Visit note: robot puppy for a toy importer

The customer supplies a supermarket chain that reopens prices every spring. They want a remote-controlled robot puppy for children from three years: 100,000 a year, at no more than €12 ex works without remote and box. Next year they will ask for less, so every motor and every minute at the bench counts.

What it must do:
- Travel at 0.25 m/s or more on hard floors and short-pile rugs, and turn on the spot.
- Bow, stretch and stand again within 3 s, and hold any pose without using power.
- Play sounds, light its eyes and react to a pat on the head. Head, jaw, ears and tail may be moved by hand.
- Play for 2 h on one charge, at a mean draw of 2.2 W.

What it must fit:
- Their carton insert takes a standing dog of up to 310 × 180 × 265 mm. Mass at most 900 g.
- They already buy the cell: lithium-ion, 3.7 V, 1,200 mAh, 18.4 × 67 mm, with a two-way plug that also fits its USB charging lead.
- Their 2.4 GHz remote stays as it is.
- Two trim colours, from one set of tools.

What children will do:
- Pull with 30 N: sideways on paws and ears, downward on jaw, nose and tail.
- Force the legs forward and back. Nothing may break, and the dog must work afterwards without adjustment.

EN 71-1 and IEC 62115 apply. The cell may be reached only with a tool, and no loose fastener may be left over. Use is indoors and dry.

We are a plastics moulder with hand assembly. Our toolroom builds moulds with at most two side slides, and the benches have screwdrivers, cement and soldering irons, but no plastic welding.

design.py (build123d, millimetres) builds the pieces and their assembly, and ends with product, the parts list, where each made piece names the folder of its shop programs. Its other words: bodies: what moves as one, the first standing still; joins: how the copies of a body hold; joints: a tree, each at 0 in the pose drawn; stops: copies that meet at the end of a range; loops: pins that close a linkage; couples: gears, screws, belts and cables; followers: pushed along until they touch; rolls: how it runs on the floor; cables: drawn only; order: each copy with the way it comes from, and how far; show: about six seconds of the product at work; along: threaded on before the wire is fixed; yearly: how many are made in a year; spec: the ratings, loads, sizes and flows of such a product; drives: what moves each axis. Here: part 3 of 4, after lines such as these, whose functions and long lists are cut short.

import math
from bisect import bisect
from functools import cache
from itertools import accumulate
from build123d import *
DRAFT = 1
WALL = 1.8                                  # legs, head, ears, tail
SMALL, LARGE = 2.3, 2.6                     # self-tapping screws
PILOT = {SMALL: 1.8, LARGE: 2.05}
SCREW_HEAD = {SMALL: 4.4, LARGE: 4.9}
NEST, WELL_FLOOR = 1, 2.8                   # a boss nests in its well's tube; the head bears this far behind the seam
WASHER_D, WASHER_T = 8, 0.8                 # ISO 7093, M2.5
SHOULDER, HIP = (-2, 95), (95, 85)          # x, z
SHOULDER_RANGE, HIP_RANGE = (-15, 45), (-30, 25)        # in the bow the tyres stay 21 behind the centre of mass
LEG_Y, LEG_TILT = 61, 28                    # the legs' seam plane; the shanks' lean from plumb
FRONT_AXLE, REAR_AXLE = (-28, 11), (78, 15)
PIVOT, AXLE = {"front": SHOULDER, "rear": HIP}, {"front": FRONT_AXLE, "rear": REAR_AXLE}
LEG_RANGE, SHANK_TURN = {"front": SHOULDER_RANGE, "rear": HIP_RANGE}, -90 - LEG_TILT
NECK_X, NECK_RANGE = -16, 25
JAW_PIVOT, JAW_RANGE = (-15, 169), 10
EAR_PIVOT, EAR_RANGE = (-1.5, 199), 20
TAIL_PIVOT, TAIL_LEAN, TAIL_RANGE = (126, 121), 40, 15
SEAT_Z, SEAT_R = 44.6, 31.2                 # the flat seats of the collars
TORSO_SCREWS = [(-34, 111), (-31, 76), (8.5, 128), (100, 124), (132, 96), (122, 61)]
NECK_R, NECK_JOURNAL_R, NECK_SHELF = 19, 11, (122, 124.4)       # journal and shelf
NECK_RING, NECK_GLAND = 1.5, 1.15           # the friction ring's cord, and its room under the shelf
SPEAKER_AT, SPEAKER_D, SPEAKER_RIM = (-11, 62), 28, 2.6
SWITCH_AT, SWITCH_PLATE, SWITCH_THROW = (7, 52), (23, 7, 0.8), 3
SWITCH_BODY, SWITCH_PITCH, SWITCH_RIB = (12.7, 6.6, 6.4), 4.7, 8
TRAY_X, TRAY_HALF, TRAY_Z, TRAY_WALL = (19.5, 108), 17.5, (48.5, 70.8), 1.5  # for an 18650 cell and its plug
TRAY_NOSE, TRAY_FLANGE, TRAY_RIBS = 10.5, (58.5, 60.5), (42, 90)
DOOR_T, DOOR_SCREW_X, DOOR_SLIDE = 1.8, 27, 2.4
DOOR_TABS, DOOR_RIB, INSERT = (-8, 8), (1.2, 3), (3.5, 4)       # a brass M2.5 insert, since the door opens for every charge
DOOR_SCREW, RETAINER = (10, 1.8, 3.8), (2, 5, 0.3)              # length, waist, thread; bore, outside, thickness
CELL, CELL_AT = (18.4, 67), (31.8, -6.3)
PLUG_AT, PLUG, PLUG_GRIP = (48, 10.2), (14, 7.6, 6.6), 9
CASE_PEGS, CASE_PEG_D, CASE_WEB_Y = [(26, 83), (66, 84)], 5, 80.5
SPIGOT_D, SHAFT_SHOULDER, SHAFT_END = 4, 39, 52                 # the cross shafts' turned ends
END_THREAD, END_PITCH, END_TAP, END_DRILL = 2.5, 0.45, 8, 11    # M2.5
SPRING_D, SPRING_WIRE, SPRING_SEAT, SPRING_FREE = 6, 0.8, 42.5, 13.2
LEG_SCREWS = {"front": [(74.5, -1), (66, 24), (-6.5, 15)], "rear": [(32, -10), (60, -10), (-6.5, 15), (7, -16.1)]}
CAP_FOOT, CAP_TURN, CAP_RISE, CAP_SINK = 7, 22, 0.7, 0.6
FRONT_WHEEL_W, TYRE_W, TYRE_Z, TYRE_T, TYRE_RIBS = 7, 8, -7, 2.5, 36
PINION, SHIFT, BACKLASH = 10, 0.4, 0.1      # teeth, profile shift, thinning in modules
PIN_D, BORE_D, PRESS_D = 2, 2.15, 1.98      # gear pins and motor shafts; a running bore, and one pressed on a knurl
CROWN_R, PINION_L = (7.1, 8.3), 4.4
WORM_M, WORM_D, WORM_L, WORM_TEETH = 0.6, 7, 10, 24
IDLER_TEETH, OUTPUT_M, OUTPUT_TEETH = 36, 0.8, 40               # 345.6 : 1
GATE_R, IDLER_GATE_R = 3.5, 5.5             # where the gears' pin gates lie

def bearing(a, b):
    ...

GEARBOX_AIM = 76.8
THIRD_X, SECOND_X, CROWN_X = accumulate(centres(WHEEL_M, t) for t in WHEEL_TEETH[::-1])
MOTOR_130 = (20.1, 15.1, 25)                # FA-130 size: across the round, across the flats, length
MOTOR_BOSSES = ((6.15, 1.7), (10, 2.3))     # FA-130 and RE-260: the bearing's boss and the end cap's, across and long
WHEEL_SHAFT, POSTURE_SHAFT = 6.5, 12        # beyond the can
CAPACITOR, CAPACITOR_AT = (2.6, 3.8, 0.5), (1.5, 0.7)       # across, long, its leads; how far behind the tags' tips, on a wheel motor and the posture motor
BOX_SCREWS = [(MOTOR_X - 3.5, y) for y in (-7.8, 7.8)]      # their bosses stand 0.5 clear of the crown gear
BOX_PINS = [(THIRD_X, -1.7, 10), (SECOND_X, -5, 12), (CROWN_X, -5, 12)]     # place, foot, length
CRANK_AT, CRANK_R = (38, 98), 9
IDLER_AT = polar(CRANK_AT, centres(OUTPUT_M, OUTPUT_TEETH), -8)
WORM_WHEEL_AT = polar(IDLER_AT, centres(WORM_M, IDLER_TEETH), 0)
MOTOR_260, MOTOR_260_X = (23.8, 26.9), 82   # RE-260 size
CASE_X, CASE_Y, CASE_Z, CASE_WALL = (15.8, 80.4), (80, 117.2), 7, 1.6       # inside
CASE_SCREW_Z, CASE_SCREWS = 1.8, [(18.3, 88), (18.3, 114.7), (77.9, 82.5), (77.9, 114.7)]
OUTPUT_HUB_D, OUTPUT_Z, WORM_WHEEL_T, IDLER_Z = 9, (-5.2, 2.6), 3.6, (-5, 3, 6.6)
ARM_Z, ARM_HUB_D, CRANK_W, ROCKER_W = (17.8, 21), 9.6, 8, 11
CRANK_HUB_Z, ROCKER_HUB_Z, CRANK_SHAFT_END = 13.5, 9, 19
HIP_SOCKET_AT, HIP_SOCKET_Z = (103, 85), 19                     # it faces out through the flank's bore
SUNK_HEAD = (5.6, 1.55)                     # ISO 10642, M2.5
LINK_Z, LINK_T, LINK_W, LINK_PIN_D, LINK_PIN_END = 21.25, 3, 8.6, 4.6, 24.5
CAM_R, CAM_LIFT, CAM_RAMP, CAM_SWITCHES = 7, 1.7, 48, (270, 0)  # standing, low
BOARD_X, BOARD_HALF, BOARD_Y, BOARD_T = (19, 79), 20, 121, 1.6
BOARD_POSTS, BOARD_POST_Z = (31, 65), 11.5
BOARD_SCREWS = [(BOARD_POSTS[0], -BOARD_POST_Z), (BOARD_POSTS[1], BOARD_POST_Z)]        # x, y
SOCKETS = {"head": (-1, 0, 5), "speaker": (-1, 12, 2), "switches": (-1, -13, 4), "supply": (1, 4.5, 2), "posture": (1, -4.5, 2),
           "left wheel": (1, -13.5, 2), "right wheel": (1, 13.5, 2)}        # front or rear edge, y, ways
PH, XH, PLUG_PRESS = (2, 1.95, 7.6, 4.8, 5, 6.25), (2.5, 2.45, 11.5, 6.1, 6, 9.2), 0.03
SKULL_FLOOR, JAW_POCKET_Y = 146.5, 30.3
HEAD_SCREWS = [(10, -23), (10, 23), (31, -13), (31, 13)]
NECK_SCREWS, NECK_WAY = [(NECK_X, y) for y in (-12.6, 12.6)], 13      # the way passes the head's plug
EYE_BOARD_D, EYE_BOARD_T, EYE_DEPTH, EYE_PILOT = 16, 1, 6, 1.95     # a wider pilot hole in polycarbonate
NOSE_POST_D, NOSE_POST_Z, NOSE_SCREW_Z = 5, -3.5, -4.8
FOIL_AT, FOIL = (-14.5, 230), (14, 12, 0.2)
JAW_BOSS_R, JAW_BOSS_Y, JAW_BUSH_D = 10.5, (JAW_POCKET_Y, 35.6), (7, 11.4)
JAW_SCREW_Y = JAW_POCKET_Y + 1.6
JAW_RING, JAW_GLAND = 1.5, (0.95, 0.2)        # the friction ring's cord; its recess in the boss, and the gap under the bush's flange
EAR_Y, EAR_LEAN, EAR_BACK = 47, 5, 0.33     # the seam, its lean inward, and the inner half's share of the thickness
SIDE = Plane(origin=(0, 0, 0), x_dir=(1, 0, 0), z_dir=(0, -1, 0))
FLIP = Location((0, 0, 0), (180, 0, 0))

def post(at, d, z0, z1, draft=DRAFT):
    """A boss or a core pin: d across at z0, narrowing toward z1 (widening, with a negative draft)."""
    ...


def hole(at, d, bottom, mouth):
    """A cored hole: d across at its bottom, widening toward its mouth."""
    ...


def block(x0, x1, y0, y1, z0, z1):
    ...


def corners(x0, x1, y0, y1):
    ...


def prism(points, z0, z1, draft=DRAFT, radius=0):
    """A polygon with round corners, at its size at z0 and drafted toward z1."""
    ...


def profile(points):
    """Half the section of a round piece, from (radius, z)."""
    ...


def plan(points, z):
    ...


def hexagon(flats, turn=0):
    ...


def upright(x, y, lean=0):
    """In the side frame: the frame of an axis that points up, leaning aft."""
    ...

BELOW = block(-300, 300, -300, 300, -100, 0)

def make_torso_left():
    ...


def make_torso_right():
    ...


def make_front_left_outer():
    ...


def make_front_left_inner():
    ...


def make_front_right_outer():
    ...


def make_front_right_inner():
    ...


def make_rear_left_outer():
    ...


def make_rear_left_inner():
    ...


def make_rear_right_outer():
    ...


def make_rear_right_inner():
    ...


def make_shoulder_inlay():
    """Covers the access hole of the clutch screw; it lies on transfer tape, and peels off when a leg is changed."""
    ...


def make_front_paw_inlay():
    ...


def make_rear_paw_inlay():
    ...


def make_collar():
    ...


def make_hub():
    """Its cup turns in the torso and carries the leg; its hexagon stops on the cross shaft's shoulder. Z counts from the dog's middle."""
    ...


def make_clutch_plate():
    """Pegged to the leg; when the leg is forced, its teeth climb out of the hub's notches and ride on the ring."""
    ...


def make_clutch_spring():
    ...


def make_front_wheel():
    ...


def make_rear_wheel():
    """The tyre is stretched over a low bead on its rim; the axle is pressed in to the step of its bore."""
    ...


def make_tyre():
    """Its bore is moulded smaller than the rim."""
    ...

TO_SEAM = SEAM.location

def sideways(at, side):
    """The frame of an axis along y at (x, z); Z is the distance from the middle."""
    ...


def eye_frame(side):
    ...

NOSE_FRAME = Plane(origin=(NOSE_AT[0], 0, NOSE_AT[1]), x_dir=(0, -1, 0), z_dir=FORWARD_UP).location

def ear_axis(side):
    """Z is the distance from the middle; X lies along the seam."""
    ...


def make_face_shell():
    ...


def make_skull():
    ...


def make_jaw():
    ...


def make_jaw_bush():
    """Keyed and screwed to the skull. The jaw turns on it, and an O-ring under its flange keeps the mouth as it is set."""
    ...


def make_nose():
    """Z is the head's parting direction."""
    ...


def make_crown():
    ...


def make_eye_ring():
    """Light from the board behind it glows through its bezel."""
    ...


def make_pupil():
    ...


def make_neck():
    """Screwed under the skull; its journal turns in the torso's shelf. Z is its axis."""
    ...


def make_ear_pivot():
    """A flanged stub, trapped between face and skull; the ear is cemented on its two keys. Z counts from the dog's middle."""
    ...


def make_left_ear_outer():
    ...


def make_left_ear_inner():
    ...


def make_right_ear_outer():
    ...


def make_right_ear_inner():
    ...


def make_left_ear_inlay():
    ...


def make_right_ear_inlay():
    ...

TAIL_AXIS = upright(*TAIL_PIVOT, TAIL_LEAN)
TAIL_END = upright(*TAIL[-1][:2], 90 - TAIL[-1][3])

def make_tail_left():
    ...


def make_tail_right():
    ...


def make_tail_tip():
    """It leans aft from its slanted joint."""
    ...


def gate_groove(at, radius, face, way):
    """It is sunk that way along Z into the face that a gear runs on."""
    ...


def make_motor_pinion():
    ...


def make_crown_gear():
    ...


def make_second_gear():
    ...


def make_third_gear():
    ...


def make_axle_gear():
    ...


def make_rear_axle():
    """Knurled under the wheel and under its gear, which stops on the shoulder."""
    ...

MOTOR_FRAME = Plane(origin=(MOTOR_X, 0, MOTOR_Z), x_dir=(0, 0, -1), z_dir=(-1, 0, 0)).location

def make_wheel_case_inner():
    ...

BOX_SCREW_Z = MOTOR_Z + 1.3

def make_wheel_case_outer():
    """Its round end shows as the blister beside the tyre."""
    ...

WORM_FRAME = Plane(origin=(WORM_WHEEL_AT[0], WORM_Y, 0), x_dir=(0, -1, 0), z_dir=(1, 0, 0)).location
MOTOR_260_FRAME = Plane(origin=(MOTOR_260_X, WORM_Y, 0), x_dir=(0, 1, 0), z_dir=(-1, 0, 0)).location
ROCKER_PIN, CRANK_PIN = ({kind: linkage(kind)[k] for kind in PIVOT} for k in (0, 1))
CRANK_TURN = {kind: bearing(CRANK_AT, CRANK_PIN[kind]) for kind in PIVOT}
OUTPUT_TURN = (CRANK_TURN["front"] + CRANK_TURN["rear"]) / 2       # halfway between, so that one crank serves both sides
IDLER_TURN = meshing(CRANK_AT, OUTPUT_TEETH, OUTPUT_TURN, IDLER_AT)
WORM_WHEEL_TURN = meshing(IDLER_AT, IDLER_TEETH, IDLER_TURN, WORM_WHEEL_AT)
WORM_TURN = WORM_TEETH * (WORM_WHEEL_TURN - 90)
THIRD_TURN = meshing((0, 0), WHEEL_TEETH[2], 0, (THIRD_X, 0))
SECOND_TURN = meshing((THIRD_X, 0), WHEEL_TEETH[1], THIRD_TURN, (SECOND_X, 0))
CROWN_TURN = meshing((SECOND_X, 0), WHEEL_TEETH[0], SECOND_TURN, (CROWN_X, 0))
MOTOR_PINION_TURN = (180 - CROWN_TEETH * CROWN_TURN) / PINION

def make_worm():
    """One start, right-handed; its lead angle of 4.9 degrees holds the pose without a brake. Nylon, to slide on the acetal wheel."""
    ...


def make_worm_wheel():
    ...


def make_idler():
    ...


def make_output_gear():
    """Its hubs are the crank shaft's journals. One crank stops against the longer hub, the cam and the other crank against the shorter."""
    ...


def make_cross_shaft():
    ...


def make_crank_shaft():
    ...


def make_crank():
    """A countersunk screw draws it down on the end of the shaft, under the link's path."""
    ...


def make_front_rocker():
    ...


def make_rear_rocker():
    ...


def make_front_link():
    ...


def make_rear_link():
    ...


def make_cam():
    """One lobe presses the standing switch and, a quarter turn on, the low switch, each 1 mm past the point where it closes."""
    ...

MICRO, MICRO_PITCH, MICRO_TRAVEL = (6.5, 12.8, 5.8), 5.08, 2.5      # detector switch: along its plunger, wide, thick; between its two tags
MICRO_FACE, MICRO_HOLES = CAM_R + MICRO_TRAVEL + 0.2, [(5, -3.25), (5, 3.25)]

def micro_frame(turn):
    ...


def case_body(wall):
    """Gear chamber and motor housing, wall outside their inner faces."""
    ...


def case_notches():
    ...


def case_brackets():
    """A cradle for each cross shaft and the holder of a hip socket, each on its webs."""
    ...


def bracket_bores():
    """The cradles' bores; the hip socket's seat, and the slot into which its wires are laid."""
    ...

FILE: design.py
def case_half(left):
    face, pins = CASE_Z + CASE_WALL, (IDLER_AT, WORM_WHEEL_AT)
    with BuildPart() as case:
        add(case_body(CASE_WALL) + case_brackets())
        add(case_body(0) + bracket_bores(), mode=Mode.SUBTRACT)
        add([post(at, CASE_PEG_D, face - 0.5, face + 3) for at in CASE_PEGS] + [post(at, 4.8, face - 0.5, face + 1.7) for at in pins])
        add([prism(corners(x - 2.2, x + 2.2, y, BOARD_Y + 1), z, BOARD_POST_Z + 2.3, 0.5) - block(0, 99, BOARD_Y, 130, -5, 20)
             for x in BOARD_POSTS for y, z in ((BOARD_Y - 8.5, face - 0.5), (CASE_Y[1] + 0.5, -0.5))])
        add([post(at, 5.6 if left else 7, 0, CASE_Z + 0.5, -DRAFT) for at in CASE_SCREWS])
        if left:
            add([micro_frame(turn) * post(at, 1.95, -0.5, 4.5, 0) for turn in CAM_SWITCHES for at in MICRO_HOLES])
            add([post(at, PILOT[SMALL] + 0.05, -1, CASE_Z + 0.3, 0.8) for at in CASE_SCREWS], mode=Mode.SUBTRACT)
            add(gate_groove(IDLER_AT, IDLER_GATE_R, CASE_Z, 1), mode=Mode.SUBTRACT)
        else:
            add([post(at, 4.8, z + 0.2, CASE_Z + 0.5, -1) for at, z in zip(pins, (-IDLER_Z[0], WORM_WHEEL_T / 2))])
            add([cut for at in CASE_SCREWS
                 for cut in (post(at, SMALL + 0.3, -1, 6, 0), hole(at, SCREW_HEAD[SMALL] + 0.3, CASE_SCREW_Z, 15))], mode=Mode.SUBTRACT)
        add([BELOW, post(CRANK_AT, OUTPUT_HUB_D + 0.22, 0, 15, 0), *case_notches(), *(hole(at, PIN_D + 0.04, 9.1, 0) for at in pins)],
            mode=Mode.SUBTRACT)
        add(board_pilot(left), mode=Mode.SUBTRACT)
        if not left:
            mirror(about=Plane.XY, mode=Mode.REPLACE)
    return case.part


def board_pilot(left):
    return upright(BOARD_POSTS[not left], BOARD_Y) * post((0, -BOARD_POST_Z), PILOT[SMALL] + 0.05, 1, -7.2, 0.8)


def make_posture_case_left():
    return case_half(True)


def make_posture_case_right():
    return case_half(False)


# ================================================================ battery bay and boards, in the product's frame
BAY_X = (TRAY_X[0] + TRAY_NOSE + TRAY_WALL, TRAY_X[1] - TRAY_WALL)
BAY_HALF, DOOR_TOP = TRAY_HALF - TRAY_WALL, TRAY_Z[0] + DOOR_T
LEAD_GRIP_X, LEAD_WINDOW_X, LEAD_SLOT = BAY_X[0] + 1, BAY_X[0] + 5, 1.1     # the supply lead's socket passes the window; the slot grips its wires
INSERT_Z = TRAY_Z[0] + DOOR_SCREW[0] - INSERT[1]        # high enough for the undone screw's thread to lie clear below it


def screw_way(wall, z):
    """The room in which the captive screw slides with the door, or the wall round it."""
    r = INSERT[0] / 2 + 0.3 + wall
    return prism(corners(DOOR_SCREW_X - DOOR_SLIDE - r, DOOR_SCREW_X + r - wall, -r, r), z, INSERT_Z + wall, DRAFT, 1.5 + wall / 2)


def make_battery_tray():
    (x0, x1), (z0, z1), (f0, f1), w = TRAY_X, TRAY_Z, TRAY_FLANGE, TRAY_WALL
    cell_side, cell_end, roof = CELL_AT[1] + CELL[0] / 2 + 0.2, CELL_AT[0] + CELL[1] + 0.2, z1 - w + 0.5
    (px, py), (long, wide, high) = PLUG_AT, PLUG
    rib = lambda x, y0, y1, z: prism(corners(x - 0.65, x + 0.65, y0, y1), roof, z, 0.5)
    box = corners(x0 + TRAY_NOSE - 0.1, x1 + 0.1, -TRAY_HALF - 0.05, TRAY_HALF + 0.05)
    with BuildPart() as tray:
        # The box with its flanges, and the nose with the insert's boss
        add([prism(box, f0, z1, 0.5), prism(box, f0, z0, 0.5)])
        add(prism(corners(x0, x0 + TRAY_NOSE + 2, -TRAY_HALF + 0.1, TRAY_HALF - 0.1), z0, DOOR_TOP + w, 0.5))
        extrude(plan(corners(TRAY_RIBS[0] - 6, TRAY_RIBS[1] + 6, -TRAY_HALF - 2.6, TRAY_HALF + 2.6), f0), f1 - f0)
        add([post((DOOR_SCREW_X, 0), 2 * INSERT[0] + 0.4, DOOR_TOP, INSERT_Z + 7), screw_way(1.4, DOOR_TOP)])
        add(prism(corners(DOOR_SCREW_X, x0 + TRAY_NOSE + 0.8, -2.5, 2.5), DOOR_TOP, INSERT_Z + 6.5))
        # The bay and the door's recess
        add(prism(corners(*BAY_X, -BAY_HALF, BAY_HALF), DOOR_TOP - 0.5, z1 - w, 0.5), mode=Mode.SUBTRACT)
        extrude(plan(corners(x0 + w, BAY_X[1] + 0.05, -BAY_HALF - 0.05, BAY_HALF + 0.05), z0), DOOR_T, mode=Mode.SUBTRACT)
        # Ribs that hold the cell, and the plug's cradle
        add(prism(corners(BAY_X[0] - 0.5, cell_end - 6, cell_side, cell_side + 1.3), roof, DOOR_TOP + 0.1, 0.5))
        add(rib(cell_end + 0.65, -BAY_HALF - 0.5, CELL_AT[1] - 3, DOOR_TOP + 3))
        add([rib(x, cell_side + 0.6, BAY_HALF + 0.5, DOOR_TOP + high - 1.6) for x in (px - 0.7, px + long + PLUG_GRIP + 0.7)])
        add([rib(x, cell_side + 0.6, BAY_HALF + 0.5, DOOR_TOP + 2) for x in (px + 5, px + long + 4)])
        add(block(px + 2, px + long + 7, py - wide / 2 - 0.1, py + wide / 2 + 0.1, z0, DOOR_TOP + high + 0.1), mode=Mode.SUBTRACT)
        # Holes for the insert, the lead and the door's tabs
        add(screw_way(0, z0), mode=Mode.SUBTRACT)
        with Locations(Pos(DOOR_SCREW_X, 0, INSERT_Z) * FLIP):
            Hole(INSERT[0] / 2, INSERT[1] + 1.5)
        add([block(LEAD_WINDOW_X, LEAD_WINDOW_X + high + 0.6, py - wide / 2 - 0.3, py + wide / 2 + 0.3, z1 - 3, z1 + 1),
             block(LEAD_GRIP_X, LEAD_WINDOW_X + 1, py - LEAD_SLOT / 2, py + LEAD_SLOT / 2, z1 - 3, z1 + 1)], mode=Mode.SUBTRACT)
        add(door_tabs(0.15), mode=Mode.SUBTRACT)
    return tray.part


def door_tabs(grow):
    return [block(BAY_X[1] - 4, TRAY_X[1] + 4 * grow - 0.1, y - 3 - grow, y + 3 + grow, DOOR_TOP - grow, DOOR_TOP + 1.5 + grow)
            for y in DOOR_TABS]


def make_battery_door():
    """Slides aft under the tray's end wall, and is held by one captive screw; a rib runs on each side of the cell."""
    (thick, high), x0, x1 = DOOR_RIB, CELL_AT[0] + 5, CELL_AT[0] + CELL[1] - 3
    with BuildPart() as door:
        with BuildSketch(Plane.XY.offset(TRAY_Z[0])):
            Polygon(*corners(TRAY_X[0] + TRAY_WALL + DOOR_SLIDE, BAY_X[1] - 0.2, 0.2 - BAY_HALF, BAY_HALF - 0.2), align=None)
            with Locations((DOOR_SCREW_X, 0)):
                Circle(END_THREAD / 2 + 0.2, mode=Mode.SUBTRACT)
        extrude(amount=DOOR_T)
        with Locations((DOOR_SCREW_X, 0, DOOR_TOP)):
            Hole((RETAINER[1] - 0.05) / 2, RETAINER[2] + 0.1)
        add(door_tabs(0))
        add([prism(corners(x0, x1, y - thick / 2, y + thick / 2), DOOR_TOP, DOOR_TOP + high) for y in (CELL_AT[1] - 8.2, CELL_AT[1] + 8.2)])
    return door.part


def make_main_board():
    with BuildPart() as board:
        with BuildSketch():
            with Locations((sum(BOARD_X) / 2, 0)):
                RectangleRounded(BOARD_X[1] - BOARD_X[0], 2 * BOARD_HALF, 2)
            with Locations(BOARD_SCREWS):
                Circle(1.35, mode=Mode.SUBTRACT)
        extrude(amount=BOARD_T)
    return board.part


def make_eye_board():
    with BuildPart() as board:
        with BuildSketch():
            Circle(EYE_BOARD_D / 2)
            Circle(1.35, mode=Mode.SUBTRACT)
        extrude(amount=EYE_BOARD_T)
    return board.part


def make_touch_foil():
    with BuildPart() as foil:
        with BuildSketch():
            RectangleRounded(*FOIL[:2], 2)
        extrude(amount=FOIL[2])
    return foil.part


# ================================================================ bought parts
def screw(d, length, head, high, pointed=True, waist=()):
    """A pan head with a cross recess."""
    tip = [(0.1 * d, -length), (d / 2, 0.8 * d - length)] if pointed else [(d / 2 - 0.25, -length), (d / 2, 0.25 - length)]
    with BuildPart() as part:
        revolve(profile([(0, -length), *tip, *(waist or [(d / 2, 0)]), (head / 2, 0), (head / 2, 0.58 * high), (head / 3, high),
                         (0, high)]), Axis.Z)
        with Locations((0, 0, high)):
            Box(0.55 * head, 0.5, high, mode=Mode.SUBTRACT)
            Box(0.5, 0.55 * head, high, mode=Mode.SUBTRACT)
    return part.part


def tapping(d, length):
    return screw(d, length, SCREW_HEAD[d], 0.83 * d)


def make_large_screw():
    return tapping(LARGE, 8)


def make_small_screw():
    return tapping(SMALL, 8)


def make_short_screw():
    return tapping(SMALL, 6)


def make_end_screw():
    return screw(END_THREAD, 8, 5, 2.1, pointed=False)


def make_door_screw():
    """Its thread is pushed once through the door's retainer, and then can't come back."""
    length, waist, thread = DOOR_SCREW
    return screw(END_THREAD, length, 5, 2.1, False, [(END_THREAD / 2, thread - length), (waist / 2, thread - length), (waist / 2, 0)])

def make_door_retainer():
    with BuildPart() as retainer:
        with BuildSketch():
            Circle(RETAINER[1] / 2)
            Circle(RETAINER[0] / 2, mode=Mode.SUBTRACT)
        extrude(amount=RETAINER[2])
    return retainer.part


def make_crank_screw():
    """Countersunk, with a hexagon socket."""
    (head, high), r = SUNK_HEAD, END_THREAD / 2
    with BuildPart() as part:
        revolve(profile([(0, -8), (r - 0.25, -8), (r, -7.75), (r, -high), (head / 2, 0), (0, 0)]), Axis.Z)
        extrude(plan(hexagon(1.5), -1.1), 1.1, mode=Mode.SUBTRACT)
    return part.part


def make_door_insert():
    with BuildPart() as insert:
        with BuildSketch():
            Circle(INSERT[0] / 2)
            Circle(END_THREAD / 2, mode=Mode.SUBTRACT)
        extrude(amount=-INSERT[1])
    return insert.part


def make_washer():
    with BuildPart() as washer:
        with BuildSketch():
            Circle(WASHER_D / 2)
            Circle(1.35, mode=Mode.SUBTRACT)
        extrude(amount=WASHER_T)
    return washer.part


def pin(length, foot=0):
    with BuildPart() as part:
        with BuildSketch(Plane.XY.offset(foot)):
            Circle(PIN_D / 2)
        extrude(amount=length)
        chamfer(part.edges().filter_by(GeomType.CIRCLE), 0.2)
    return part.part


def make_pin_10():
    return pin(10)


def make_pin_12():
    return pin(12)


def make_pin_16():
    return pin(16)


def make_pin_18():
    return pin(18)


def o_ring(bore, cord):
    with BuildPart() as ring:
        Torus((bore + cord) / 2, cord / 2)
    return ring.part


def make_neck_o_ring():
    return o_ring(2 * NECK_JOURNAL_R, NECK_RING)


def make_jaw_o_ring():
    return o_ring(JAW_BUSH_D[0], JAW_RING)


WHEEL_MOTOR_TAGS = [(-MOTOR_130[1] / 2 - 3, y, 2.5 - MOTOR_130[2]) for y in (-3, 3)]
POSTURE_MOTOR_TAGS = [(x, 0, -MOTOR_260[1] - 4.5) for x in (-7.5, 7.5)]


def motor_bosses(long):
    (front, nose), (rear, tail) = MOTOR_BOSSES
    return [post((0, 0), front, 0, nose, 0), post((0, 0), rear, -long, -long - tail, 0)]


def make_wheel_motor():
    d, flats, long = MOTOR_130
    with BuildPart() as motor:
        with BuildSketch():
            Circle(d / 2)
            Rectangle(flats, 2 * d, mode=Mode.INTERSECT)
        extrude(amount=-long)
        add(motor_bosses(long))
        add([block(x, 0, y - 0.9, y + 0.9, z - 0.2, z + 0.2) for x, y, z in WHEEL_MOTOR_TAGS])
        Hole(PIN_D / 2 + 0.03, long + 1)
    return motor.part


def rotor(back, front):
    return pin(back + front, -back)


def make_wheel_motor_shaft():
    return rotor(MOTOR_130[2] + 0.9, WHEEL_SHAFT)


def make_posture_motor():
    d, long = MOTOR_260
    with BuildPart() as motor:
        with BuildSketch():
            Circle(d / 2)
        extrude(amount=-long)
        add(motor_bosses(long))
        add([block(x - 1.2, x + 1.2, -0.6, 0.6, -long, -long - 2) + block(x - 0.9, x + 0.9, -0.2, 0.2, -long, z)
             for x, _, z in POSTURE_MOTOR_TAGS])
        Hole(PIN_D / 2 + 0.03, long + 1)
    return motor.part


def make_posture_motor_shaft():
    return rotor(MOTOR_260[1] + 0.9, POSTURE_SHAFT)


def capacitor(tags):
    """It lies between a motor's two tags, and its leads are cropped to them."""
    d, long, wire = CAPACITOR
    with BuildPart() as part:
        Cylinder(d / 2, long)
        fillet(part.edges().filter_by(GeomType.CIRCLE), 0.6)
        Cylinder(wire / 2, math.dist(*tags) + 1.8)
    return part.part


def make_wheel_motor_capacitor():
    return capacitor(WHEEL_MOTOR_TAGS)


def make_posture_motor_capacitor():
    return capacitor(POSTURE_MOTOR_TAGS)


def make_cam_switch():
    long, wide, thick = MICRO
    with BuildPart() as switch:
        add(block(0, long, -wide / 2, wide / 2, 0, thick))
        add([block(long, long + 3, y - 0.2, y + 0.2, thick / 2 - 0.5, thick / 2 + 0.5) for y in (-MICRO_PITCH / 2, MICRO_PITCH / 2)])
        add([block(-1, MICRO_TRAVEL + 2, -0.85, 0.85, 1.35, 4.45), *(post(at, 2, -1, 9, 0) for at in MICRO_HOLES)], mode=Mode.SUBTRACT)
    return switch.part


def make_cam_switch_plunger():
    with BuildPart() as plunger:
        with BuildSketch(Plane.XY.offset(1.4)):
            with Locations((MICRO_TRAVEL / 2 + 1, 0)):
                SlotOverall(MICRO_TRAVEL + 2, 1.6)
        extrude(amount=3)
    return plunger.part


def make_power_switch():
    with BuildPart() as switch:
        add([block(-long / 2, long / 2, -wide / 2, wide / 2, 0, high) for long, wide, high in (SWITCH_PLATE, SWITCH_BODY)])
        add([block(k * SWITCH_PITCH - 0.3, k * SWITCH_PITCH + 0.3, -0.8, 0.8, 5, SWITCH_BODY[2] + 3) for k in (-1, 0, 1)])
        add(block(-1.5 - SWITCH_THROW / 2, 1.5 + SWITCH_THROW / 2, -1.55, 1.55, -1, 2), mode=Mode.SUBTRACT)
    return switch.part


def make_power_switch_knob():
    with BuildPart() as knob:
        with BuildSketch(Plane.XY.offset(-5.5)):
            Rectangle(3, 3)
        extrude(amount=7.45)
    return knob.part


def make_speaker():
    r = SPEAKER_D / 2
    with BuildPart() as speaker:
        revolve(profile([(0, 1.6), (r - 2, 0.4), (r - 2, 0), (r, 0), (r, SPEAKER_RIM), (7, SPEAKER_RIM + 0.4), (7, 5.4), (0, 5.4)]), Axis.Z)
        add([block(9, 11.5, y - 1, y + 1, 2, SPEAKER_RIM + 0.8) for y in (-2.5, 2.5)])
    return speaker.part


def make_cell():
    with BuildPart() as cell:
        Cylinder(CELL[0] / 2, CELL[1], align=(Align.CENTER, Align.CENTER, Align.MIN))
        fillet(cell.edges().filter_by(GeomType.CIRCLE), 0.8)
    return cell.part


def make_battery_socket():
    long, wide, high = PLUG
    with BuildPart() as socket:
        add(block(0, long, -wide / 2, wide / 2, 0, high))
        add(block(long - 8, long + 1, 0.9 - wide / 2, wide / 2 - 0.9, 0.9, high - 0.9), mode=Mode.SUBTRACT)
    return socket.part


def make_battery_plug():
    long, wide, high = PLUG
    nose = wide / 2 - 0.9 + PLUG_PRESS / 2
    with BuildPart() as part:
        extrude(plan(corners(long - 8, long, -nose, nose), 0.9), high - 1.8)
        extrude(plan(corners(long, long + PLUG_GRIP, -wide / 2, wide / 2), 0), high)
    return part.part


def socket(ways, series=PH):
    """Side entry: its mouth at X = 0 faces +X, with a slot for the plug's key."""
    pitch, end, deep, high, nose, _ = series
    half = pitch * (ways - 1) / 2 + end
    with BuildPart() as part:
        add(block(-deep, 0, -half, half, 0, high))
        add([block(-nose, 1, 0.6 - half, half - 0.6, 0.6, high - 0.6), block(-4, 1, -0.5, 0.5, 2, high + 1)], mode=Mode.SUBTRACT)
    return part.part


def plug(ways, series=PH):
    """Nose, grip and key."""
    pitch, end, _, high, nose, _ = series
    half = pitch * (ways - 1) / 2 + end
    tight = half - 0.6 + PLUG_PRESS / 2
    with BuildPart() as part:
        extrude(plan(corners(-nose, 0, -tight, tight), 0.6), high - 1.2)
        extrude(plan(corners(0, 1.8, -half, half), 0.3), high - 0.3)
        extrude(plan(corners(-3.8, 0, -0.45, 0.45), 2), high - 2)
    return part.part


def make_supply_socket():
    return socket(2, XH)


def make_supply_plug():
    return plug(2, XH)


def make_socket_2_way():
    return socket(2)


def make_socket_4_way():
    return socket(4)


def make_socket_5_way():
    return socket(5)


def make_plug_2_way():
    return plug(2)


def make_plug_4_way():
    return plug(4)


def make_plug_5_way():
    return plug(5)


# ================================================================ places
HANDS = (1, -1)                             # left, right
LEGS = [(kind, hand) for kind in PIVOT for hand in HANDS]
LINK_HAND = {"front": 1, "rear": -1}


def place(at=(0, 0), z=0, turn=0, hand=1):
    """A place in the side frame; on the right, the same piece lies turned over."""
    return SIDE.location * Pos(*at, hand * z) * Rot(0, 0, turn) * (FLIP if hand < 0 else Pos())


def leg_at(kind, hand):
    return place(PIVOT[kind], hand * LEG_Y, SHANK_TURN)


def hub_at(kind, hand, z=0):
    return place(PIVOT[kind], z, SHANK_TURN, hand)


def box_at(hand, x=0, y=0, z=0, turn=0):
    return place(REAR_AXLE, LEG_Y, GEARBOX_AIM, hand) * Pos(x, y, z) * Rot(0, 0, turn)


def ear_at(hand):
    return place(EAR_PIVOT, hand * EAR_Y, -90) * Rot(0, hand * EAR_LEAN, 0)


def socket_at(name):
    edge, y, _ = SOCKETS[name]
    return Pos(BOARD_X[edge > 0], y, BOARD_Y + BOARD_T) * Rot(0, 0, 90 - 90 * edge)


def hip_socket_at(hand):
    return place(HIP_SOCKET_AT, HIP_SOCKET_Z, 0, hand) * Plane(origin=(0, 0, 0), x_dir=(0, 0, 1), z_dir=(1, 0, 0)).location


def series_of(name):
    return XH if name == "supply" else PH


def sockets_with(ways):
    return [name for name in SOCKETS if SOCKETS[name][2] == ways and series_of(name) == PH]


LINK_PINS = [place(pins[kind], LINK_PIN_END, 0, hand) for pins in (CRANK_PIN, ROCKER_PIN) for kind, hand in LINK_HAND.items()]
CELL_PLACE = Pos(*CELL_AT, DOOR_TOP + CELL[0] / 2) * Rot(0, 90, 0)
PLUG_PLACE = Pos(*PLUG_AT, DOOR_TOP)
SWITCH_PLACE, SPEAKER_PLACE = Pos(SWITCH_AT[0], 0, SWITCH_AT[1]), Pos(SPEAKER_AT[0], 0, SPEAKER_AT[1])
ON_TAG = 0.2 + CAPACITOR[2] / 2             # a capacitor's lead lies on the face of each tag
WHEEL_CAPACITOR_PLACE = MOTOR_FRAME * Pos(WHEEL_MOTOR_TAGS[0][0] + CAPACITOR_AT[0], 0, WHEEL_MOTOR_TAGS[0][2] + ON_TAG) * Rot(90, 0, 0)
POSTURE_CAPACITOR_PLACE = MOTOR_260_FRAME * Pos(0, ON_TAG, POSTURE_MOTOR_TAGS[0][2] + CAPACITOR_AT[1]) * Rot(0, 90, 0)
EYE_BOARD_Z = -EYE_DEPTH - EYE_BOARD_T
PLUNGER_AT = [CAM_R + CAM_LIFT * (abs(turn - CAM_SWITCHES[0]) < 1) - MICRO_FACE for turn in CAM_SWITCHES]

if __name__ == "__main__":
    collar = make_collar()
    hub = make_hub()
    clutch_plate = make_clutch_plate()
    clutch_spring = make_clutch_spring()
    cross_shaft = make_cross_shaft()
    shoulder_inlay = make_shoulder_inlay()
    front_paw_inlay = make_front_paw_inlay()
    rear_paw_inlay = make_rear_paw_inlay()
    front_wheel = make_front_wheel()
    rear_wheel = make_rear_wheel()
    tyre = make_tyre()
    rear_axle = make_rear_axle()
    wheel_case_inner = make_wheel_case_inner()
    wheel_case_outer = make_wheel_case_outer()
    wheel_motor = make_wheel_motor()
    wheel_motor_shaft = make_wheel_motor_shaft()
    wheel_motor_capacitor = make_wheel_motor_capacitor()
    motor_pinion = make_motor_pinion()
    crown_gear = make_crown_gear()
    second_gear = make_second_gear()
    third_gear = make_third_gear()
    axle_gear = make_axle_gear()
    crank = make_crank()
    cam_switch = make_cam_switch()
    cam_switch_plunger = make_cam_switch_plunger()
    crank_screw = make_crank_screw()
    jaw_bush = make_jaw_bush()
    jaw_o_ring = make_jaw_o_ring()
    eye_ring = make_eye_ring()
    pupil = make_pupil()
    eye_board = make_eye_board()
    ear_pivot = make_ear_pivot()
    pin_10 = make_pin_10()
    pin_12 = make_pin_12()
    pin_16 = make_pin_16()
    pin_18 = make_pin_18()
    socket_2_way = make_socket_2_way()
    plug_2_way = make_plug_2_way()
    large_screw = make_large_screw()
    small_screw = make_small_screw()
    short_screw = make_short_screw()
    end_screw = make_end_screw()
    washer = make_washer()

    assembly = Compound(children=[
        place() * make_torso_left(),  # Torso left-1
        place() * make_torso_right(),  # Torso right-1
        *[place(PIVOT[kind], SEAT_Z, 90 - 90 * hand, hand) * collar for kind, hand in LEGS],  # Collar
        *[place(at, WELL_FLOOR, hand=-1) * large_screw for at in TORSO_SCREWS],  # Torso screw

        *[hub_at(kind, 1) * cross_shaft for kind in PIVOT],  # Cross shaft
        *[hub_at(*leg) * hub for leg in LEGS],  # Hub
        *[hub_at(*leg) * clutch_plate for leg in LEGS],  # Clutch plate
        *[hub_at(*leg, SPRING_SEAT) * clutch_spring for leg in LEGS],  # Clutch spring
        *[hub_at(*leg, SHAFT_END) * washer for leg in LEGS],  # Clutch washer
        *[hub_at(*leg, SHAFT_END + WASHER_T) * end_screw for leg in LEGS],  # Clutch screw

        leg_at("front", 1) * make_front_left_outer(),  # Front left outer shell-1
        leg_at("front", 1) * make_front_left_inner(),  # Front left inner shell-1
        leg_at("front", -1) * make_front_right_outer(),  # Front right outer shell-1
        leg_at("front", -1) * make_front_right_inner(),  # Front right inner shell-1
        leg_at("rear", 1) * make_rear_left_outer(),  # Rear left outer shell-1
        leg_at("rear", 1) * make_rear_left_inner(),  # Rear left inner shell-1
        leg_at("rear", -1) * make_rear_right_outer(),  # Rear right outer shell-1
        leg_at("rear", -1) * make_rear_right_inner(),  # Rear right inner shell-1
        *[leg_at(kind, hand) * Pos(*at, -hand * WELL_FLOOR) * Rot(90 + 90 * hand, 0, 0) * small_screw for kind, hand in LEGS for at in LEG_SCREWS[kind]],  # Leg screw
        *[place(PIVOT[kind], LEG_Y, SHANK_TURN + CAP_TURN, hand) * shoulder_inlay for kind, hand in LEGS],  # Shoulder inlay
        *[leg_at("front", hand) * front_paw_inlay for hand in HANDS],  # Front paw inlay
        *[leg_at("rear", hand) * rear_paw_inlay for hand in HANDS],  # Rear paw inlay
        *[place(FRONT_AXLE, LEG_Y, 0, hand) * front_wheel for hand in HANDS],  # Front wheel
        *[place(FRONT_AXLE, LEG_Y - 8, 0, hand) * pin_16 for hand in HANDS],  # Front wheel pin

        *[box_at(hand) * wheel_case_inner for hand in HANDS],  # Wheel case inner
        *[box_at(hand) * wheel_case_outer for hand in HANDS],  # Wheel case outer
        *[box_at(hand, *at, BOX_SCREW_Z) * short_screw for hand in HANDS for at in BOX_SCREWS],  # Wheel case screw
        *[box_at(hand) * MOTOR_FRAME * wheel_motor for hand in HANDS],  # Wheel motor
        *[box_at(hand) * MOTOR_FRAME * wheel_motor_shaft for hand in HANDS],  # Wheel motor shaft
        *[box_at(hand) * WHEEL_CAPACITOR_PLACE * wheel_motor_capacitor for hand in HANDS],  # Wheel motor capacitor
        *[box_at(hand) * MOTOR_FRAME * Pos(0, 0, WHEEL_SHAFT - PINION_L) * Rot(0, 0, MOTOR_PINION_TURN) * motor_pinion for hand in HANDS],  # Motor pinion
        *[box_at(hand, CROWN_X, turn=CROWN_TURN) * crown_gear for hand in HANDS],  # Crown gear
        *[box_at(hand, SECOND_X, turn=SECOND_TURN) * second_gear for hand in HANDS],  # Second gear
        *[box_at(hand, THIRD_X, turn=THIRD_TURN) * third_gear for hand in HANDS],  # Third gear
        *[box_at(hand, x, 0, foot) * pin_10 for hand in HANDS for x, foot, _ in BOX_PINS[:1]],  # Short gear pin
        *[box_at(hand, x, 0, foot) * pin_12 for hand in HANDS for x, foot, _ in BOX_PINS[1:]],  # Gear pin
        *[box_at(hand) * axle_gear for hand in HANDS],  # Axle gear
        *[box_at(hand) * rear_axle for hand in HANDS],  # Rear axle
        *[box_at(hand, z=TYRE_Z) * rear_wheel for hand in HANDS],  # Rear wheel
        *[box_at(hand, z=TYRE_Z) * tyre for hand in HANDS],  # Tyre

        place() * make_posture_case_left(),  # Posture case left-1
        place() * make_posture_case_right(),  # Posture case right-1
        *[place(at, CASE_SCREW_Z, hand=-1) * small_screw for at in CASE_SCREWS],  # Posture case screw
        place() * MOTOR_260_FRAME * make_posture_motor(),  # Posture motor-1
        place() * MOTOR_260_FRAME * make_posture_motor_shaft(),  # Posture motor shaft-1
        place() * POSTURE_CAPACITOR_PLACE * make_posture_motor_capacitor(),  # Posture motor capacitor-1
        place() * WORM_FRAME * Rot(0, 0, WORM_TURN) * make_worm(),  # Worm-1
        place(WORM_WHEEL_AT, 0, WORM_WHEEL_TURN) * make_worm_wheel(),  # Worm wheel-1
        place(IDLER_AT, 0, IDLER_TURN) * make_idler(),  # Idler-1
        *[place(at, -9) * pin_18 for at in (IDLER_AT, WORM_WHEEL_AT)],  # Long gear pin
        place(CRANK_AT, 0, OUTPUT_TURN) * make_output_gear(),  # Output gear-1
        place(CRANK_AT, 0, OUTPUT_TURN) * make_crank_shaft(),  # Crank shaft-1
        place(CRANK_AT, 0, CAM_SWITCHES[0]) * make_cam(),  # Cam-1
        *[place() * micro_frame(turn) * cam_switch for turn in CAM_SWITCHES],  # Cam switch
        *[place() * micro_frame(turn) * Pos(x, 0, 0) * cam_switch_plunger for turn, x in zip(CAM_SWITCHES, PLUNGER_AT)],  # Cam switch plunger
        *[place(CRANK_AT, 0, CRANK_TURN[kind], hand) * crank for kind, hand in LINK_HAND.items()],  # Crank
        *[place(CRANK_AT, ARM_Z[1], 0, hand) * crank_screw for hand in HANDS],  # Crank screw
        place(SHOULDER, 0, bearing(SHOULDER, ROCKER_PIN["front"])) * make_front_rocker(),  # Front rocker-1
        place(HIP, 0, bearing(HIP, ROCKER_PIN["rear"]), -1) * make_rear_rocker(),  # Rear rocker-1
        place(CRANK_PIN["front"], 0, bearing(CRANK_PIN["front"], ROCKER_PIN["front"])) * make_front_link(),  # Front link-1
        place(CRANK_PIN["rear"], 0, bearing(CRANK_PIN["rear"], ROCKER_PIN["rear"]), -1) * make_rear_link(),  # Rear link-1
        *[at * washer for at in LINK_PINS],  # Link washer
        *[at * Pos(0, 0, WASHER_T) * short_screw for at in LINK_PINS],  # Link screw

        Pos(NECK_X, 0, 0) * make_neck(),  # Neck-1
        Pos(NECK_X, 0, NECK_SHELF[0] - NECK_GLAND / 2) * make_neck_o_ring(),  # Neck O-ring-1
        *[Pos(*at, SKULL_FLOOR + WALL) * small_screw for at in NECK_SCREWS],  # Neck screw
        Pos() * make_skull(),  # Skull-1
        Pos() * make_face_shell(),  # Face shell-1
        *[TO_SEAM * FLIP * Pos(*at, WELL_FLOOR) * large_screw for at in HEAD_SCREWS],  # Head screw
        Pos() * make_jaw(),  # Jaw-1
        *[sideways(JAW_PIVOT, -hand) * jaw_bush for hand in HANDS],  # Jaw bush
        *[sideways(JAW_PIVOT, -hand) * Pos(0, 0, JAW_BOSS_Y[1] + (JAW_GLAND[1] - JAW_GLAND[0]) / 2) * jaw_o_ring for hand in HANDS],  # Jaw O-ring
        *[sideways(JAW_PIVOT, -hand) * Pos(0, 0, JAW_SCREW_Y) * small_screw for hand in HANDS],  # Jaw screw
        NOSE_FRAME * make_nose(),  # Nose-1
        NOSE_FRAME * Pos(0, 0, NOSE_SCREW_Z) * FLIP * short_screw,  # Nose screw-1
        Pos() * make_crown(),  # Crown-1
        Pos(FOIL_AT[0], 0, FOIL_AT[1] - FOIL[2]) * make_touch_foil(),  # Touch foil-1
        *[eye_frame(-hand) * eye_ring for hand in HANDS],  # Eye ring
        *[eye_frame(-hand) * pupil for hand in HANDS],  # Pupil
        *[eye_frame(-hand) * Pos(0, 0, EYE_BOARD_Z) * eye_board for hand in HANDS],  # Eye board
        *[eye_frame(-hand) * Pos(0, 0, EYE_BOARD_Z) * FLIP * short_screw for hand in HANDS],  # Eye screw
        *[ear_axis(-hand) * ear_pivot for hand in HANDS],  # Ear pivot
        ear_at(1) * make_left_ear_outer(),  # Left ear outer-1
        ear_at(1) * make_left_ear_inner(),  # Left ear inner-1
        ear_at(1) * make_left_ear_inlay(),  # Left ear inlay-1
        ear_at(-1) * make_right_ear_outer(),  # Right ear outer-1
        ear_at(-1) * make_right_ear_inner(),  # Right ear inner-1
        ear_at(-1) * make_right_ear_inlay(),  # Right ear inlay-1
        place() * make_tail_left(),  # Tail left-1
        place() * make_tail_right(),  # Tail right-1
        place() * TAIL_END * make_tail_tip(),  # Tail tip-1

        Pos() * make_battery_tray(),  # Battery tray-1
        Pos() * make_battery_door(),  # Battery door-1
        Pos(DOOR_SCREW_X, 0, DOOR_TOP - RETAINER[2] - 0.1) * make_door_retainer(),  # Door retainer-1
        Pos(DOOR_SCREW_X, 0, INSERT_Z) * FLIP * make_door_insert(),  # Door insert-1
        Pos(DOOR_SCREW_X, 0, TRAY_Z[0]) * FLIP * make_door_screw(),  # Door screw-1
        CELL_PLACE * make_cell(),  # Cell-1
        PLUG_PLACE * make_battery_socket(),  # Battery socket-1
        PLUG_PLACE * make_battery_plug(),  # Battery plug-1
        SWITCH_PLACE * make_power_switch(),  # Power switch-1
        SWITCH_PLACE * Pos(SWITCH_THROW / 2, 0, 0) * make_power_switch_knob(),  # Power switch knob-1
        SPEAKER_PLACE * make_speaker(),  # Speaker-1
        Pos(0, 0, BOARD_Y) * make_main_board(),  # Main board-1
        *[Pos(*at, BOARD_Y + BOARD_T) * small_screw for at in BOARD_SCREWS],  # Board screw
        *[socket_at(name) * socket_2_way for name in sockets_with(2)],  # Socket 2 way
        *[socket_at(name) * plug_2_way for name in sockets_with(2)],  # Plug 2 way
        socket_at("supply") * make_supply_socket(),  # Supply socket-1
        socket_at("supply") * make_supply_plug(),  # Supply plug-1
        *[hip_socket_at(hand) * socket_2_way for hand in HANDS],  # Hip socket
        *[hip_socket_at(hand) * plug_2_way for hand in HANDS],  # Hip plug
        socket_at("switches") * make_socket_4_way(),  # Socket 4 way-1
        socket_at("switches") * make_plug_4_way(),  # Plug 4 way-1
        socket_at("head") * make_socket_5_way(),  # Socket 5 way-1
        socket_at("head") * make_plug_5_way(),  # Plug 5 way-1
    ])


# ================================================================ the product
WHITE, BLUE, BLACK, NATURAL = "#f4f4f4 plastic", "#1632d2 paint", "#101010 plastic", "#ece8dc plastic"
SIDES = {1: "left", -1: "right"}
AFT, RIGHT, UP = Vector(1, 0, 0), Vector(0, 1, 0), Vector(0, 0, 1)


def made(material, finish, *names):
    return {name: {"folder": name.lower().replace(" ", "_"), "material": material, "finish": finish} for name in names}


def bought(what, *names, **more):
    return {name: {"bought": what, **more} for name in names}


def copies(n, *names):
    return [f"{name}-{n}" for name in names]


def nth(name, n, each):
    """The copies that belong to the nth of several like units."""
    return [f"{name}-{each * (n - 1) + k + 1}" for k in range(each)]


def axis_of(frame):
    return Plane(frame).z_dir


def hinge(name, on, frame, axis=RIGHT, **more):
    return {"name": name, "type": "hinge", "on": on, "moves": name, "at": frame.position, "axis": axis, **more}


def put(way, travel, *names, **more):
    return {"put": list(names), "from": way, "travel": travel, **more}


def group(name, first, *steps):
    return {"group": name, "steps": [{"put": first if isinstance(first, list) else [first]}, *steps]}


def shell(n, part):
    kind, hand = LEGS[n - 1]
    return f"{kind.title()} {SIDES[hand]} {part} shell-1"


def paw(n):
    return f"{LEGS[n - 1][0].title()} paw inlay-{(n - 1) % 2 + 1}"


def leg_screws(n):
    counts = [len(LEG_SCREWS[kind]) for kind, _ in LEGS]
    return [f"Leg screw-{sum(counts[:n - 1]) + k + 1}" for k in range(counts[n - 1])]


def leg_copies(n):
    return [shell(n, "inner"), shell(n, "outer"), paw(n), *leg_screws(n),
            *copies(n, "Shoulder inlay", "Hub", "Clutch plate", "Clutch spring", "Clutch washer", "Clutch screw")]


def ear(hand, part):
    return f"{SIDES[hand].title()} ear {part}-1"


DETECTOR = "long-travel detector switch 12.8 x 5.8, normally open, closes after 0.7 of 2.5 mm, 0.1 A"
pieces = {
    **made("ABS", WHITE, "Torso left", "Torso right", "Face shell", "Skull", "Jaw", "Jaw bush", "Neck", "Ear pivot", "Tail left",
           "Tail right", "Rear wheel",
           *(shell(n, part)[:-2] for n in (1, 2, 3, 4) for part in ("outer", "inner")),
           *(ear(hand, part)[:-2] for hand in HANDS for part in ("outer", "inner")),
           "Wheel case inner", "Wheel case outer", "Posture case left", "Posture case right", "Battery tray", "Battery door"),
    **made("ABS", BLUE, "Collar", "Shoulder inlay", "Front paw inlay", "Rear paw inlay", "Crown", "Left ear inlay", "Right ear inlay",
           "Tail tip"),
    **made("ABS", "#1632d2 plastic", "Front wheel"),
    **made("ABS", BLACK, "Nose"),
    **made("PC", "#28b4ee plastic", "Eye ring"),
    **made("PC", "#0c1822 plastic", "Pupil"),
    **made("TPE", "black rubber", "Tyre"),
    **made("acetal (POM)", WHITE, "Hub"),
    **made("acetal (POM)", NATURAL, "Clutch plate", "Crown gear", "Second gear", "Third gear", "Axle gear", "Worm wheel", "Idler",
           "Output gear",
           "Cam", "Crank", "Front rocker", "Rear rocker", "Front link", "Rear link"),
    **made("PA6", NATURAL, "Motor pinion", "Worm"),
    **made("free-cutting steel 11SMnPb30", "zinc steel", "Cross shaft", "Crank shaft"),
    **made("cold-heading steel C10C", "zinc steel", "Rear axle"),
    **made("spring steel", "spring steel", "Clutch spring"),
    **made("copper", "copper", "Touch foil"),
    **made("FR4", "green plastic", "Main board", "Eye board"),
    **bought("TAPPING 2.6x8", "Torso screw", "Head screw"),
    **bought("TAPPING 2.3x8", "Leg screw", "Posture case screw", "Neck screw", "Jaw screw", "Board screw"),
    **bought("TAPPING 2.3x6", "Wheel case screw", "Link screw", "Nose screw", "Eye screw"),
    **bought("ISO7045 M2.5x8", "Clutch screw"),         # bought with a thread-locking patch
    **bought("ISO10642 M2.5x8", "Crank screw"),         # bought with a thread-locking patch
    **bought("captive pan head screw M2.5 x 10, waisted shank", "Door screw", material="steel", finish="zinc steel", grams=0.5,
             threads=[{"male": True, "d": END_THREAD, "pitch": END_PITCH, "from": [0, 0, DOOR_SCREW[2] - DOOR_SCREW[0]],
                       "to": [0, 0, -DOOR_SCREW[0]]}]),
    **bought("push-on retaining washer for M2.5, 2 x 5 x 0.3", "Door retainer", material="spring steel", finish="blackened steel", grams=0.04,
             flexible=True),
    **bought("INSERT M2.5x4", "Door insert"),
    **bought("large washer 2.7 x 8 x 0.8", "Clutch washer", "Link washer", material="steel", finish="zinc steel", grams=0.3),
    **bought("ISO2338 2x10", "Short gear pin"),
    **bought("ISO2338 2x12", "Gear pin"),
    **bought("ISO2338 2x16", "Front wheel pin"),
    **bought("ISO2338 2x18", "Long gear pin"),
    **bought("ORING 22x1.5", "Neck O-ring"),
    **bought("ORING 7x1.5", "Jaw O-ring"),
    **bought("brushed DC motor 130, 3.7 V 0.4 A 9000 rpm, knurled shaft", "Wheel motor", material="steel", finish="zinc steel", grams=16),
    **bought("brushed DC motor 130, 3.7 V 0.4 A 9000 rpm, knurled shaft", "Wheel motor shaft", material="steel", finish="steel", grams=0.8),
    **bought("brushed DC motor 260, 3.7 V 0.7 A 8000 rpm, knurled shaft", "Posture motor", material="steel", finish="zinc steel", grams=27),
    **bought("brushed DC motor 260, 3.7 V 0.7 A 8000 rpm, knurled shaft", "Posture motor shaft", material="steel", finish="steel", grams=1),
    **bought("axial ceramic capacitor 100 nF 50 V, 2.6 x 3.8", "Wheel motor capacitor", "Posture motor capacitor", material="ceramic",
             finish="#d8a838 plastic", grams=0.1),
    **bought(DETECTOR, "Cam switch", material="PBT", finish="black plastic", grams=0.5),
    **bought(DETECTOR, "Cam switch plunger", material="PBT", finish="red plastic", grams=0.02),
    **bought("panel slide switch 23 x 7, 5 A", "Power switch", material="steel", finish="zinc steel", grams=2),
    **bought("panel slide switch 23 x 7, 5 A", "Power switch knob", material="POM", finish="black plastic", grams=0.1),
    **bought("speaker 28 mm, 8 ohm 0.5 W", "Speaker", material="steel", finish="zinc steel", grams=6),
    **bought("lithium-ion cell 18650, 3.7 V 1200 mAh, with protection circuit, thermistor and lead", "Cell", material="steel",
             finish="#2a78c8 plastic", grams=38),
    **bought("latching lead socket, 2 way, 3 A", "Battery socket", material="PA66", finish="black plastic", grams=0.6),
    **bought("latching lead plug, 2 way, 3 A", "Battery plug", material="PA66", finish="black plastic", grams=0.6),
    **bought("JST XH socket, 2 way, 3 A", "Supply socket", material="PA66", finish=NATURAL, grams=0.4),
    **bought("JST XH plug, 2 way, 3 A", "Supply plug", material="PA66", finish=NATURAL, grams=0.3),
    **bought("lead socket for JST PH plugs, 2 way, 2 A", "Hip socket", material="PA66", finish=NATURAL, grams=0.2),
    **bought("JST PH plug, 2 way, 2 A", "Hip plug", material="PA66", finish=NATURAL, grams=0.2),
    **{f"{kind.title()} {ways} way": {"bought": f"JST PH {kind}, {ways} way, 2 A", "material": "PA66", "finish": NATURAL,
                                      "grams": ways / 10} for kind in ("socket", "plug") for ways in (2, 4, 5)},
}
for name, end in (("Cross shaft", SHAFT_END), ("Crank shaft", CRANK_SHAFT_END)):
    pieces[name]["threads"] = [{"male": False, "d": END_THREAD, "pitch": END_PITCH,
                                "from": [0, 0, way * end], "to": [0, 0, way * (end - END_TAP)]} for way in (1, -1)]

bodies = {
    "torso": ["Torso left-1"],
    "crank": ["Output gear-1", "Crank shaft-1", "Cam-1", "Crank-1", "Crank-2", *nth("Crank screw", 1, 2), *nth("Link washer", 1, 2),
              *nth("Link screw", 1, 2)],
    "idler": ["Idler-1"],
    "worm wheel": ["Worm wheel-1"],
    "worm": ["Worm-1", "Posture motor shaft-1"],
    "front link": ["Front link-1"],
    "rear link": ["Rear link-1"],
    "shoulders": ["Cross shaft-1", "Front rocker-1", "Link washer-3", "Link screw-3", *leg_copies(1), *leg_copies(2),
                  *nth("Front wheel pin", 1, 2)],
    "hips": ["Cross shaft-2", "Rear rocker-1", "Link washer-4", "Link screw-4", *leg_copies(3), *leg_copies(4), *nth("Gear pin", 1, 4),
             *nth("Wheel case screw", 1, 4),
             *(copy for n in (1, 2) for copy in copies(n, "Wheel case inner", "Wheel case outer", "Wheel motor", "Wheel motor capacitor",
                                                       "Short gear pin"))],
    "neck": [*copies(1, "Neck", "Neck O-ring", "Skull", "Face shell", "Nose", "Nose screw", "Crown", "Touch foil"),
             *nth("Head screw", 1, 4),
             *(copy for n in (1, 2) for copy in copies(n, "Neck screw", "Jaw bush", "Jaw O-ring", "Jaw screw", "Eye ring", "Pupil",
                                                       "Eye board", "Eye screw"))],
    "jaw": ["Jaw-1"],
    "tail": ["Tail left-1", "Tail right-1", "Tail tip-1"],
    "stand switch": ["Cam switch plunger-1"],
    "low switch": ["Cam switch plunger-2"],
    "power": ["Power switch knob-1"],
}

joins = [
    *([f"Collar-{n}", f"Torso {SIDES[hand]}-1", "glue"] for n, (_, hand) in enumerate(LEGS, 1)),
    *([paw(n), shell(n, "outer"), "glue"] for n in (1, 2, 3, 4)),
    *([f"Shoulder inlay-{n}", shell(n, "outer"), "glue"] for n in (1, 2, 3, 4)),      # transfer tape, which peels off
    *([part, "Crank shaft-1", "press"] for part in ("Output gear-1", "Cam-1", "Crank-1", "Crank-2")),
    ["Worm-1", "Posture motor shaft-1", "press"], ["Door retainer-1", "Battery door-1", "press"],
    *([*copies(n, f"{motor} capacitor", motor), "solder"] for motor, n in (("Wheel motor", 1), ("Wheel motor", 2), ("Posture motor", 1))),
    ["Cam switch-1", "Posture case left-1", "glue"], ["Cam switch-2", "Posture case left-1", "glue"],
    ["Crown-1", "Face shell-1", "glue"], ["Touch foil-1", "Face shell-1", "glue"],
    ["Tail left-1", "Tail right-1", "glue"], ["Tail tip-1", "Tail left-1", "glue"],
    ["Door insert-1", "Battery tray-1", "press"],       # its knurl is melted in
    ["Battery plug-1", "Battery socket-1", "press"],
]
MATES = {"supply": copies(1, "Supply socket", "Supply plug"),
         **{name: copies(n, f"Socket {ways} way", f"Plug {ways} way") for ways in (2, 4, 5) for n, name in enumerate(sockets_with(ways), 1)}}
for socket_copy, plug_copy in MATES.values():
    joins += [[socket_copy, "Main board-1", "solder"], [plug_copy, socket_copy, "press"]]

joints = [
    hinge("crank", "torso", place(CRANK_AT)),
    hinge("idler", "torso", place(IDLER_AT)),
    hinge("worm wheel", "torso", place(WORM_WHEEL_AT)),
    hinge("worm", "torso", place() * WORM_FRAME, AFT),
    hinge("shoulders", "torso", place(SHOULDER), range=SHOULDER_RANGE),
    hinge("hips", "torso", place(HIP), range=HIP_RANGE),
    *(hinge(f"{kind} link", "crank", place(CRANK_PIN[kind], LINK_Z + LINK_T / 2, 0, hand)) for kind, hand in LINK_HAND.items()),
    hinge("neck", "torso", Pos(NECK_X, 0, NECK_SHELF[1]), UP, range=[-NECK_RANGE, NECK_RANGE], holds_by=["Neck O-ring-1", "Torso left-1"]),
    hinge("jaw", "neck", place(JAW_PIVOT), -RIGHT, range=[0, JAW_RANGE], holds_by=["Jaw O-ring-1", "Jaw-1"]),
    # Tail and ears swing freely and hang back to the middle by their weight
    hinge("tail", "torso", place() * TAIL_AXIS, axis_of(place() * TAIL_AXIS), range=[-TAIL_RANGE, TAIL_RANGE], holds_by="hand"),
    *({**hinge(name, "torso", place() * micro_frame(turn) * Pos(0, 0, MICRO[2] / 2), Plane(place() * micro_frame(turn)).x_dir),
       "type": "slide",
       "range": [CAM_R - MICRO_FACE - x, CAM_R + CAM_LIFT - MICRO_FACE - x]}
      for name, turn, x in zip(("stand switch", "low switch"), CAM_SWITCHES, PLUNGER_AT)),
    {**hinge("power", "torso", SWITCH_PLACE, AFT), "type": "slide", "range": [-SWITCH_THROW, 0],
     "holds_by": ["Power switch knob-1", "Power switch-1"]},
]
stops = [
    *({"joint": "neck", "at": -hand * NECK_RANGE, "between": ["Neck-1", f"Torso {SIDES[hand]}-1"]} for hand in HANDS),
    *({"joint": "tail", "at": -hand * TAIL_RANGE, "between": [f"Tail {SIDES[hand]}-1", f"Torso {SIDES[hand]}-1"]} for hand in HANDS),
    {"joint": "jaw", "at": 0, "between": ["Jaw-1", "Face shell-1"]}, {"joint": "jaw", "at": JAW_RANGE, "between": ["Jaw-1", "Skull-1"]},
    *({"joint": "power", "at": at, "between": ["Power switch knob-1", "Power switch-1"]} for at in (-SWITCH_THROW, 0)),
]
couples = [
    {"follows": "idler", "drive": "crank", "ratio": -OUTPUT_TEETH / PINION, "between": ["Idler-1", "Output gear-1"]},
    {"follows": "worm wheel", "drive": "idler", "ratio": -IDLER_TEETH / PINION, "between": ["Worm wheel-1", "Idler-1"]},
    {"follows": "worm", "drive": "worm wheel", "ratio": -WORM_TEETH, "between": ["Worm-1", "Worm wheel-1"]},
]
# Posture motor: 1.5 mN m rated, 2.05 at its driver's limit, through 345.6 : 1 at 38 %; rising from the low pose takes 0.1 N m.
# Wheel motors: 0.7 mN m rated, 1.26 at their driver's limit, through 50.4 : 1 at 71 %; the tyres slip at 0.03 N m.
# The controller brings the wheels up to speed over 0.3 s, which is 0.1 g; in the lowest pose the front paws would lift at 0.28 g.
# The rear axles turn at 180 rpm and 0.4 MPa, the output gear at 23 rpm and 2 MPa, all in greased bores.
drives = [{"joint": "crank", "by": ["Posture motor-1", "Posture motor shaft-1"], "rated": 0.19, "peak": 0.27, "speed": 138, "brake": False}]
wheels, order = [], []
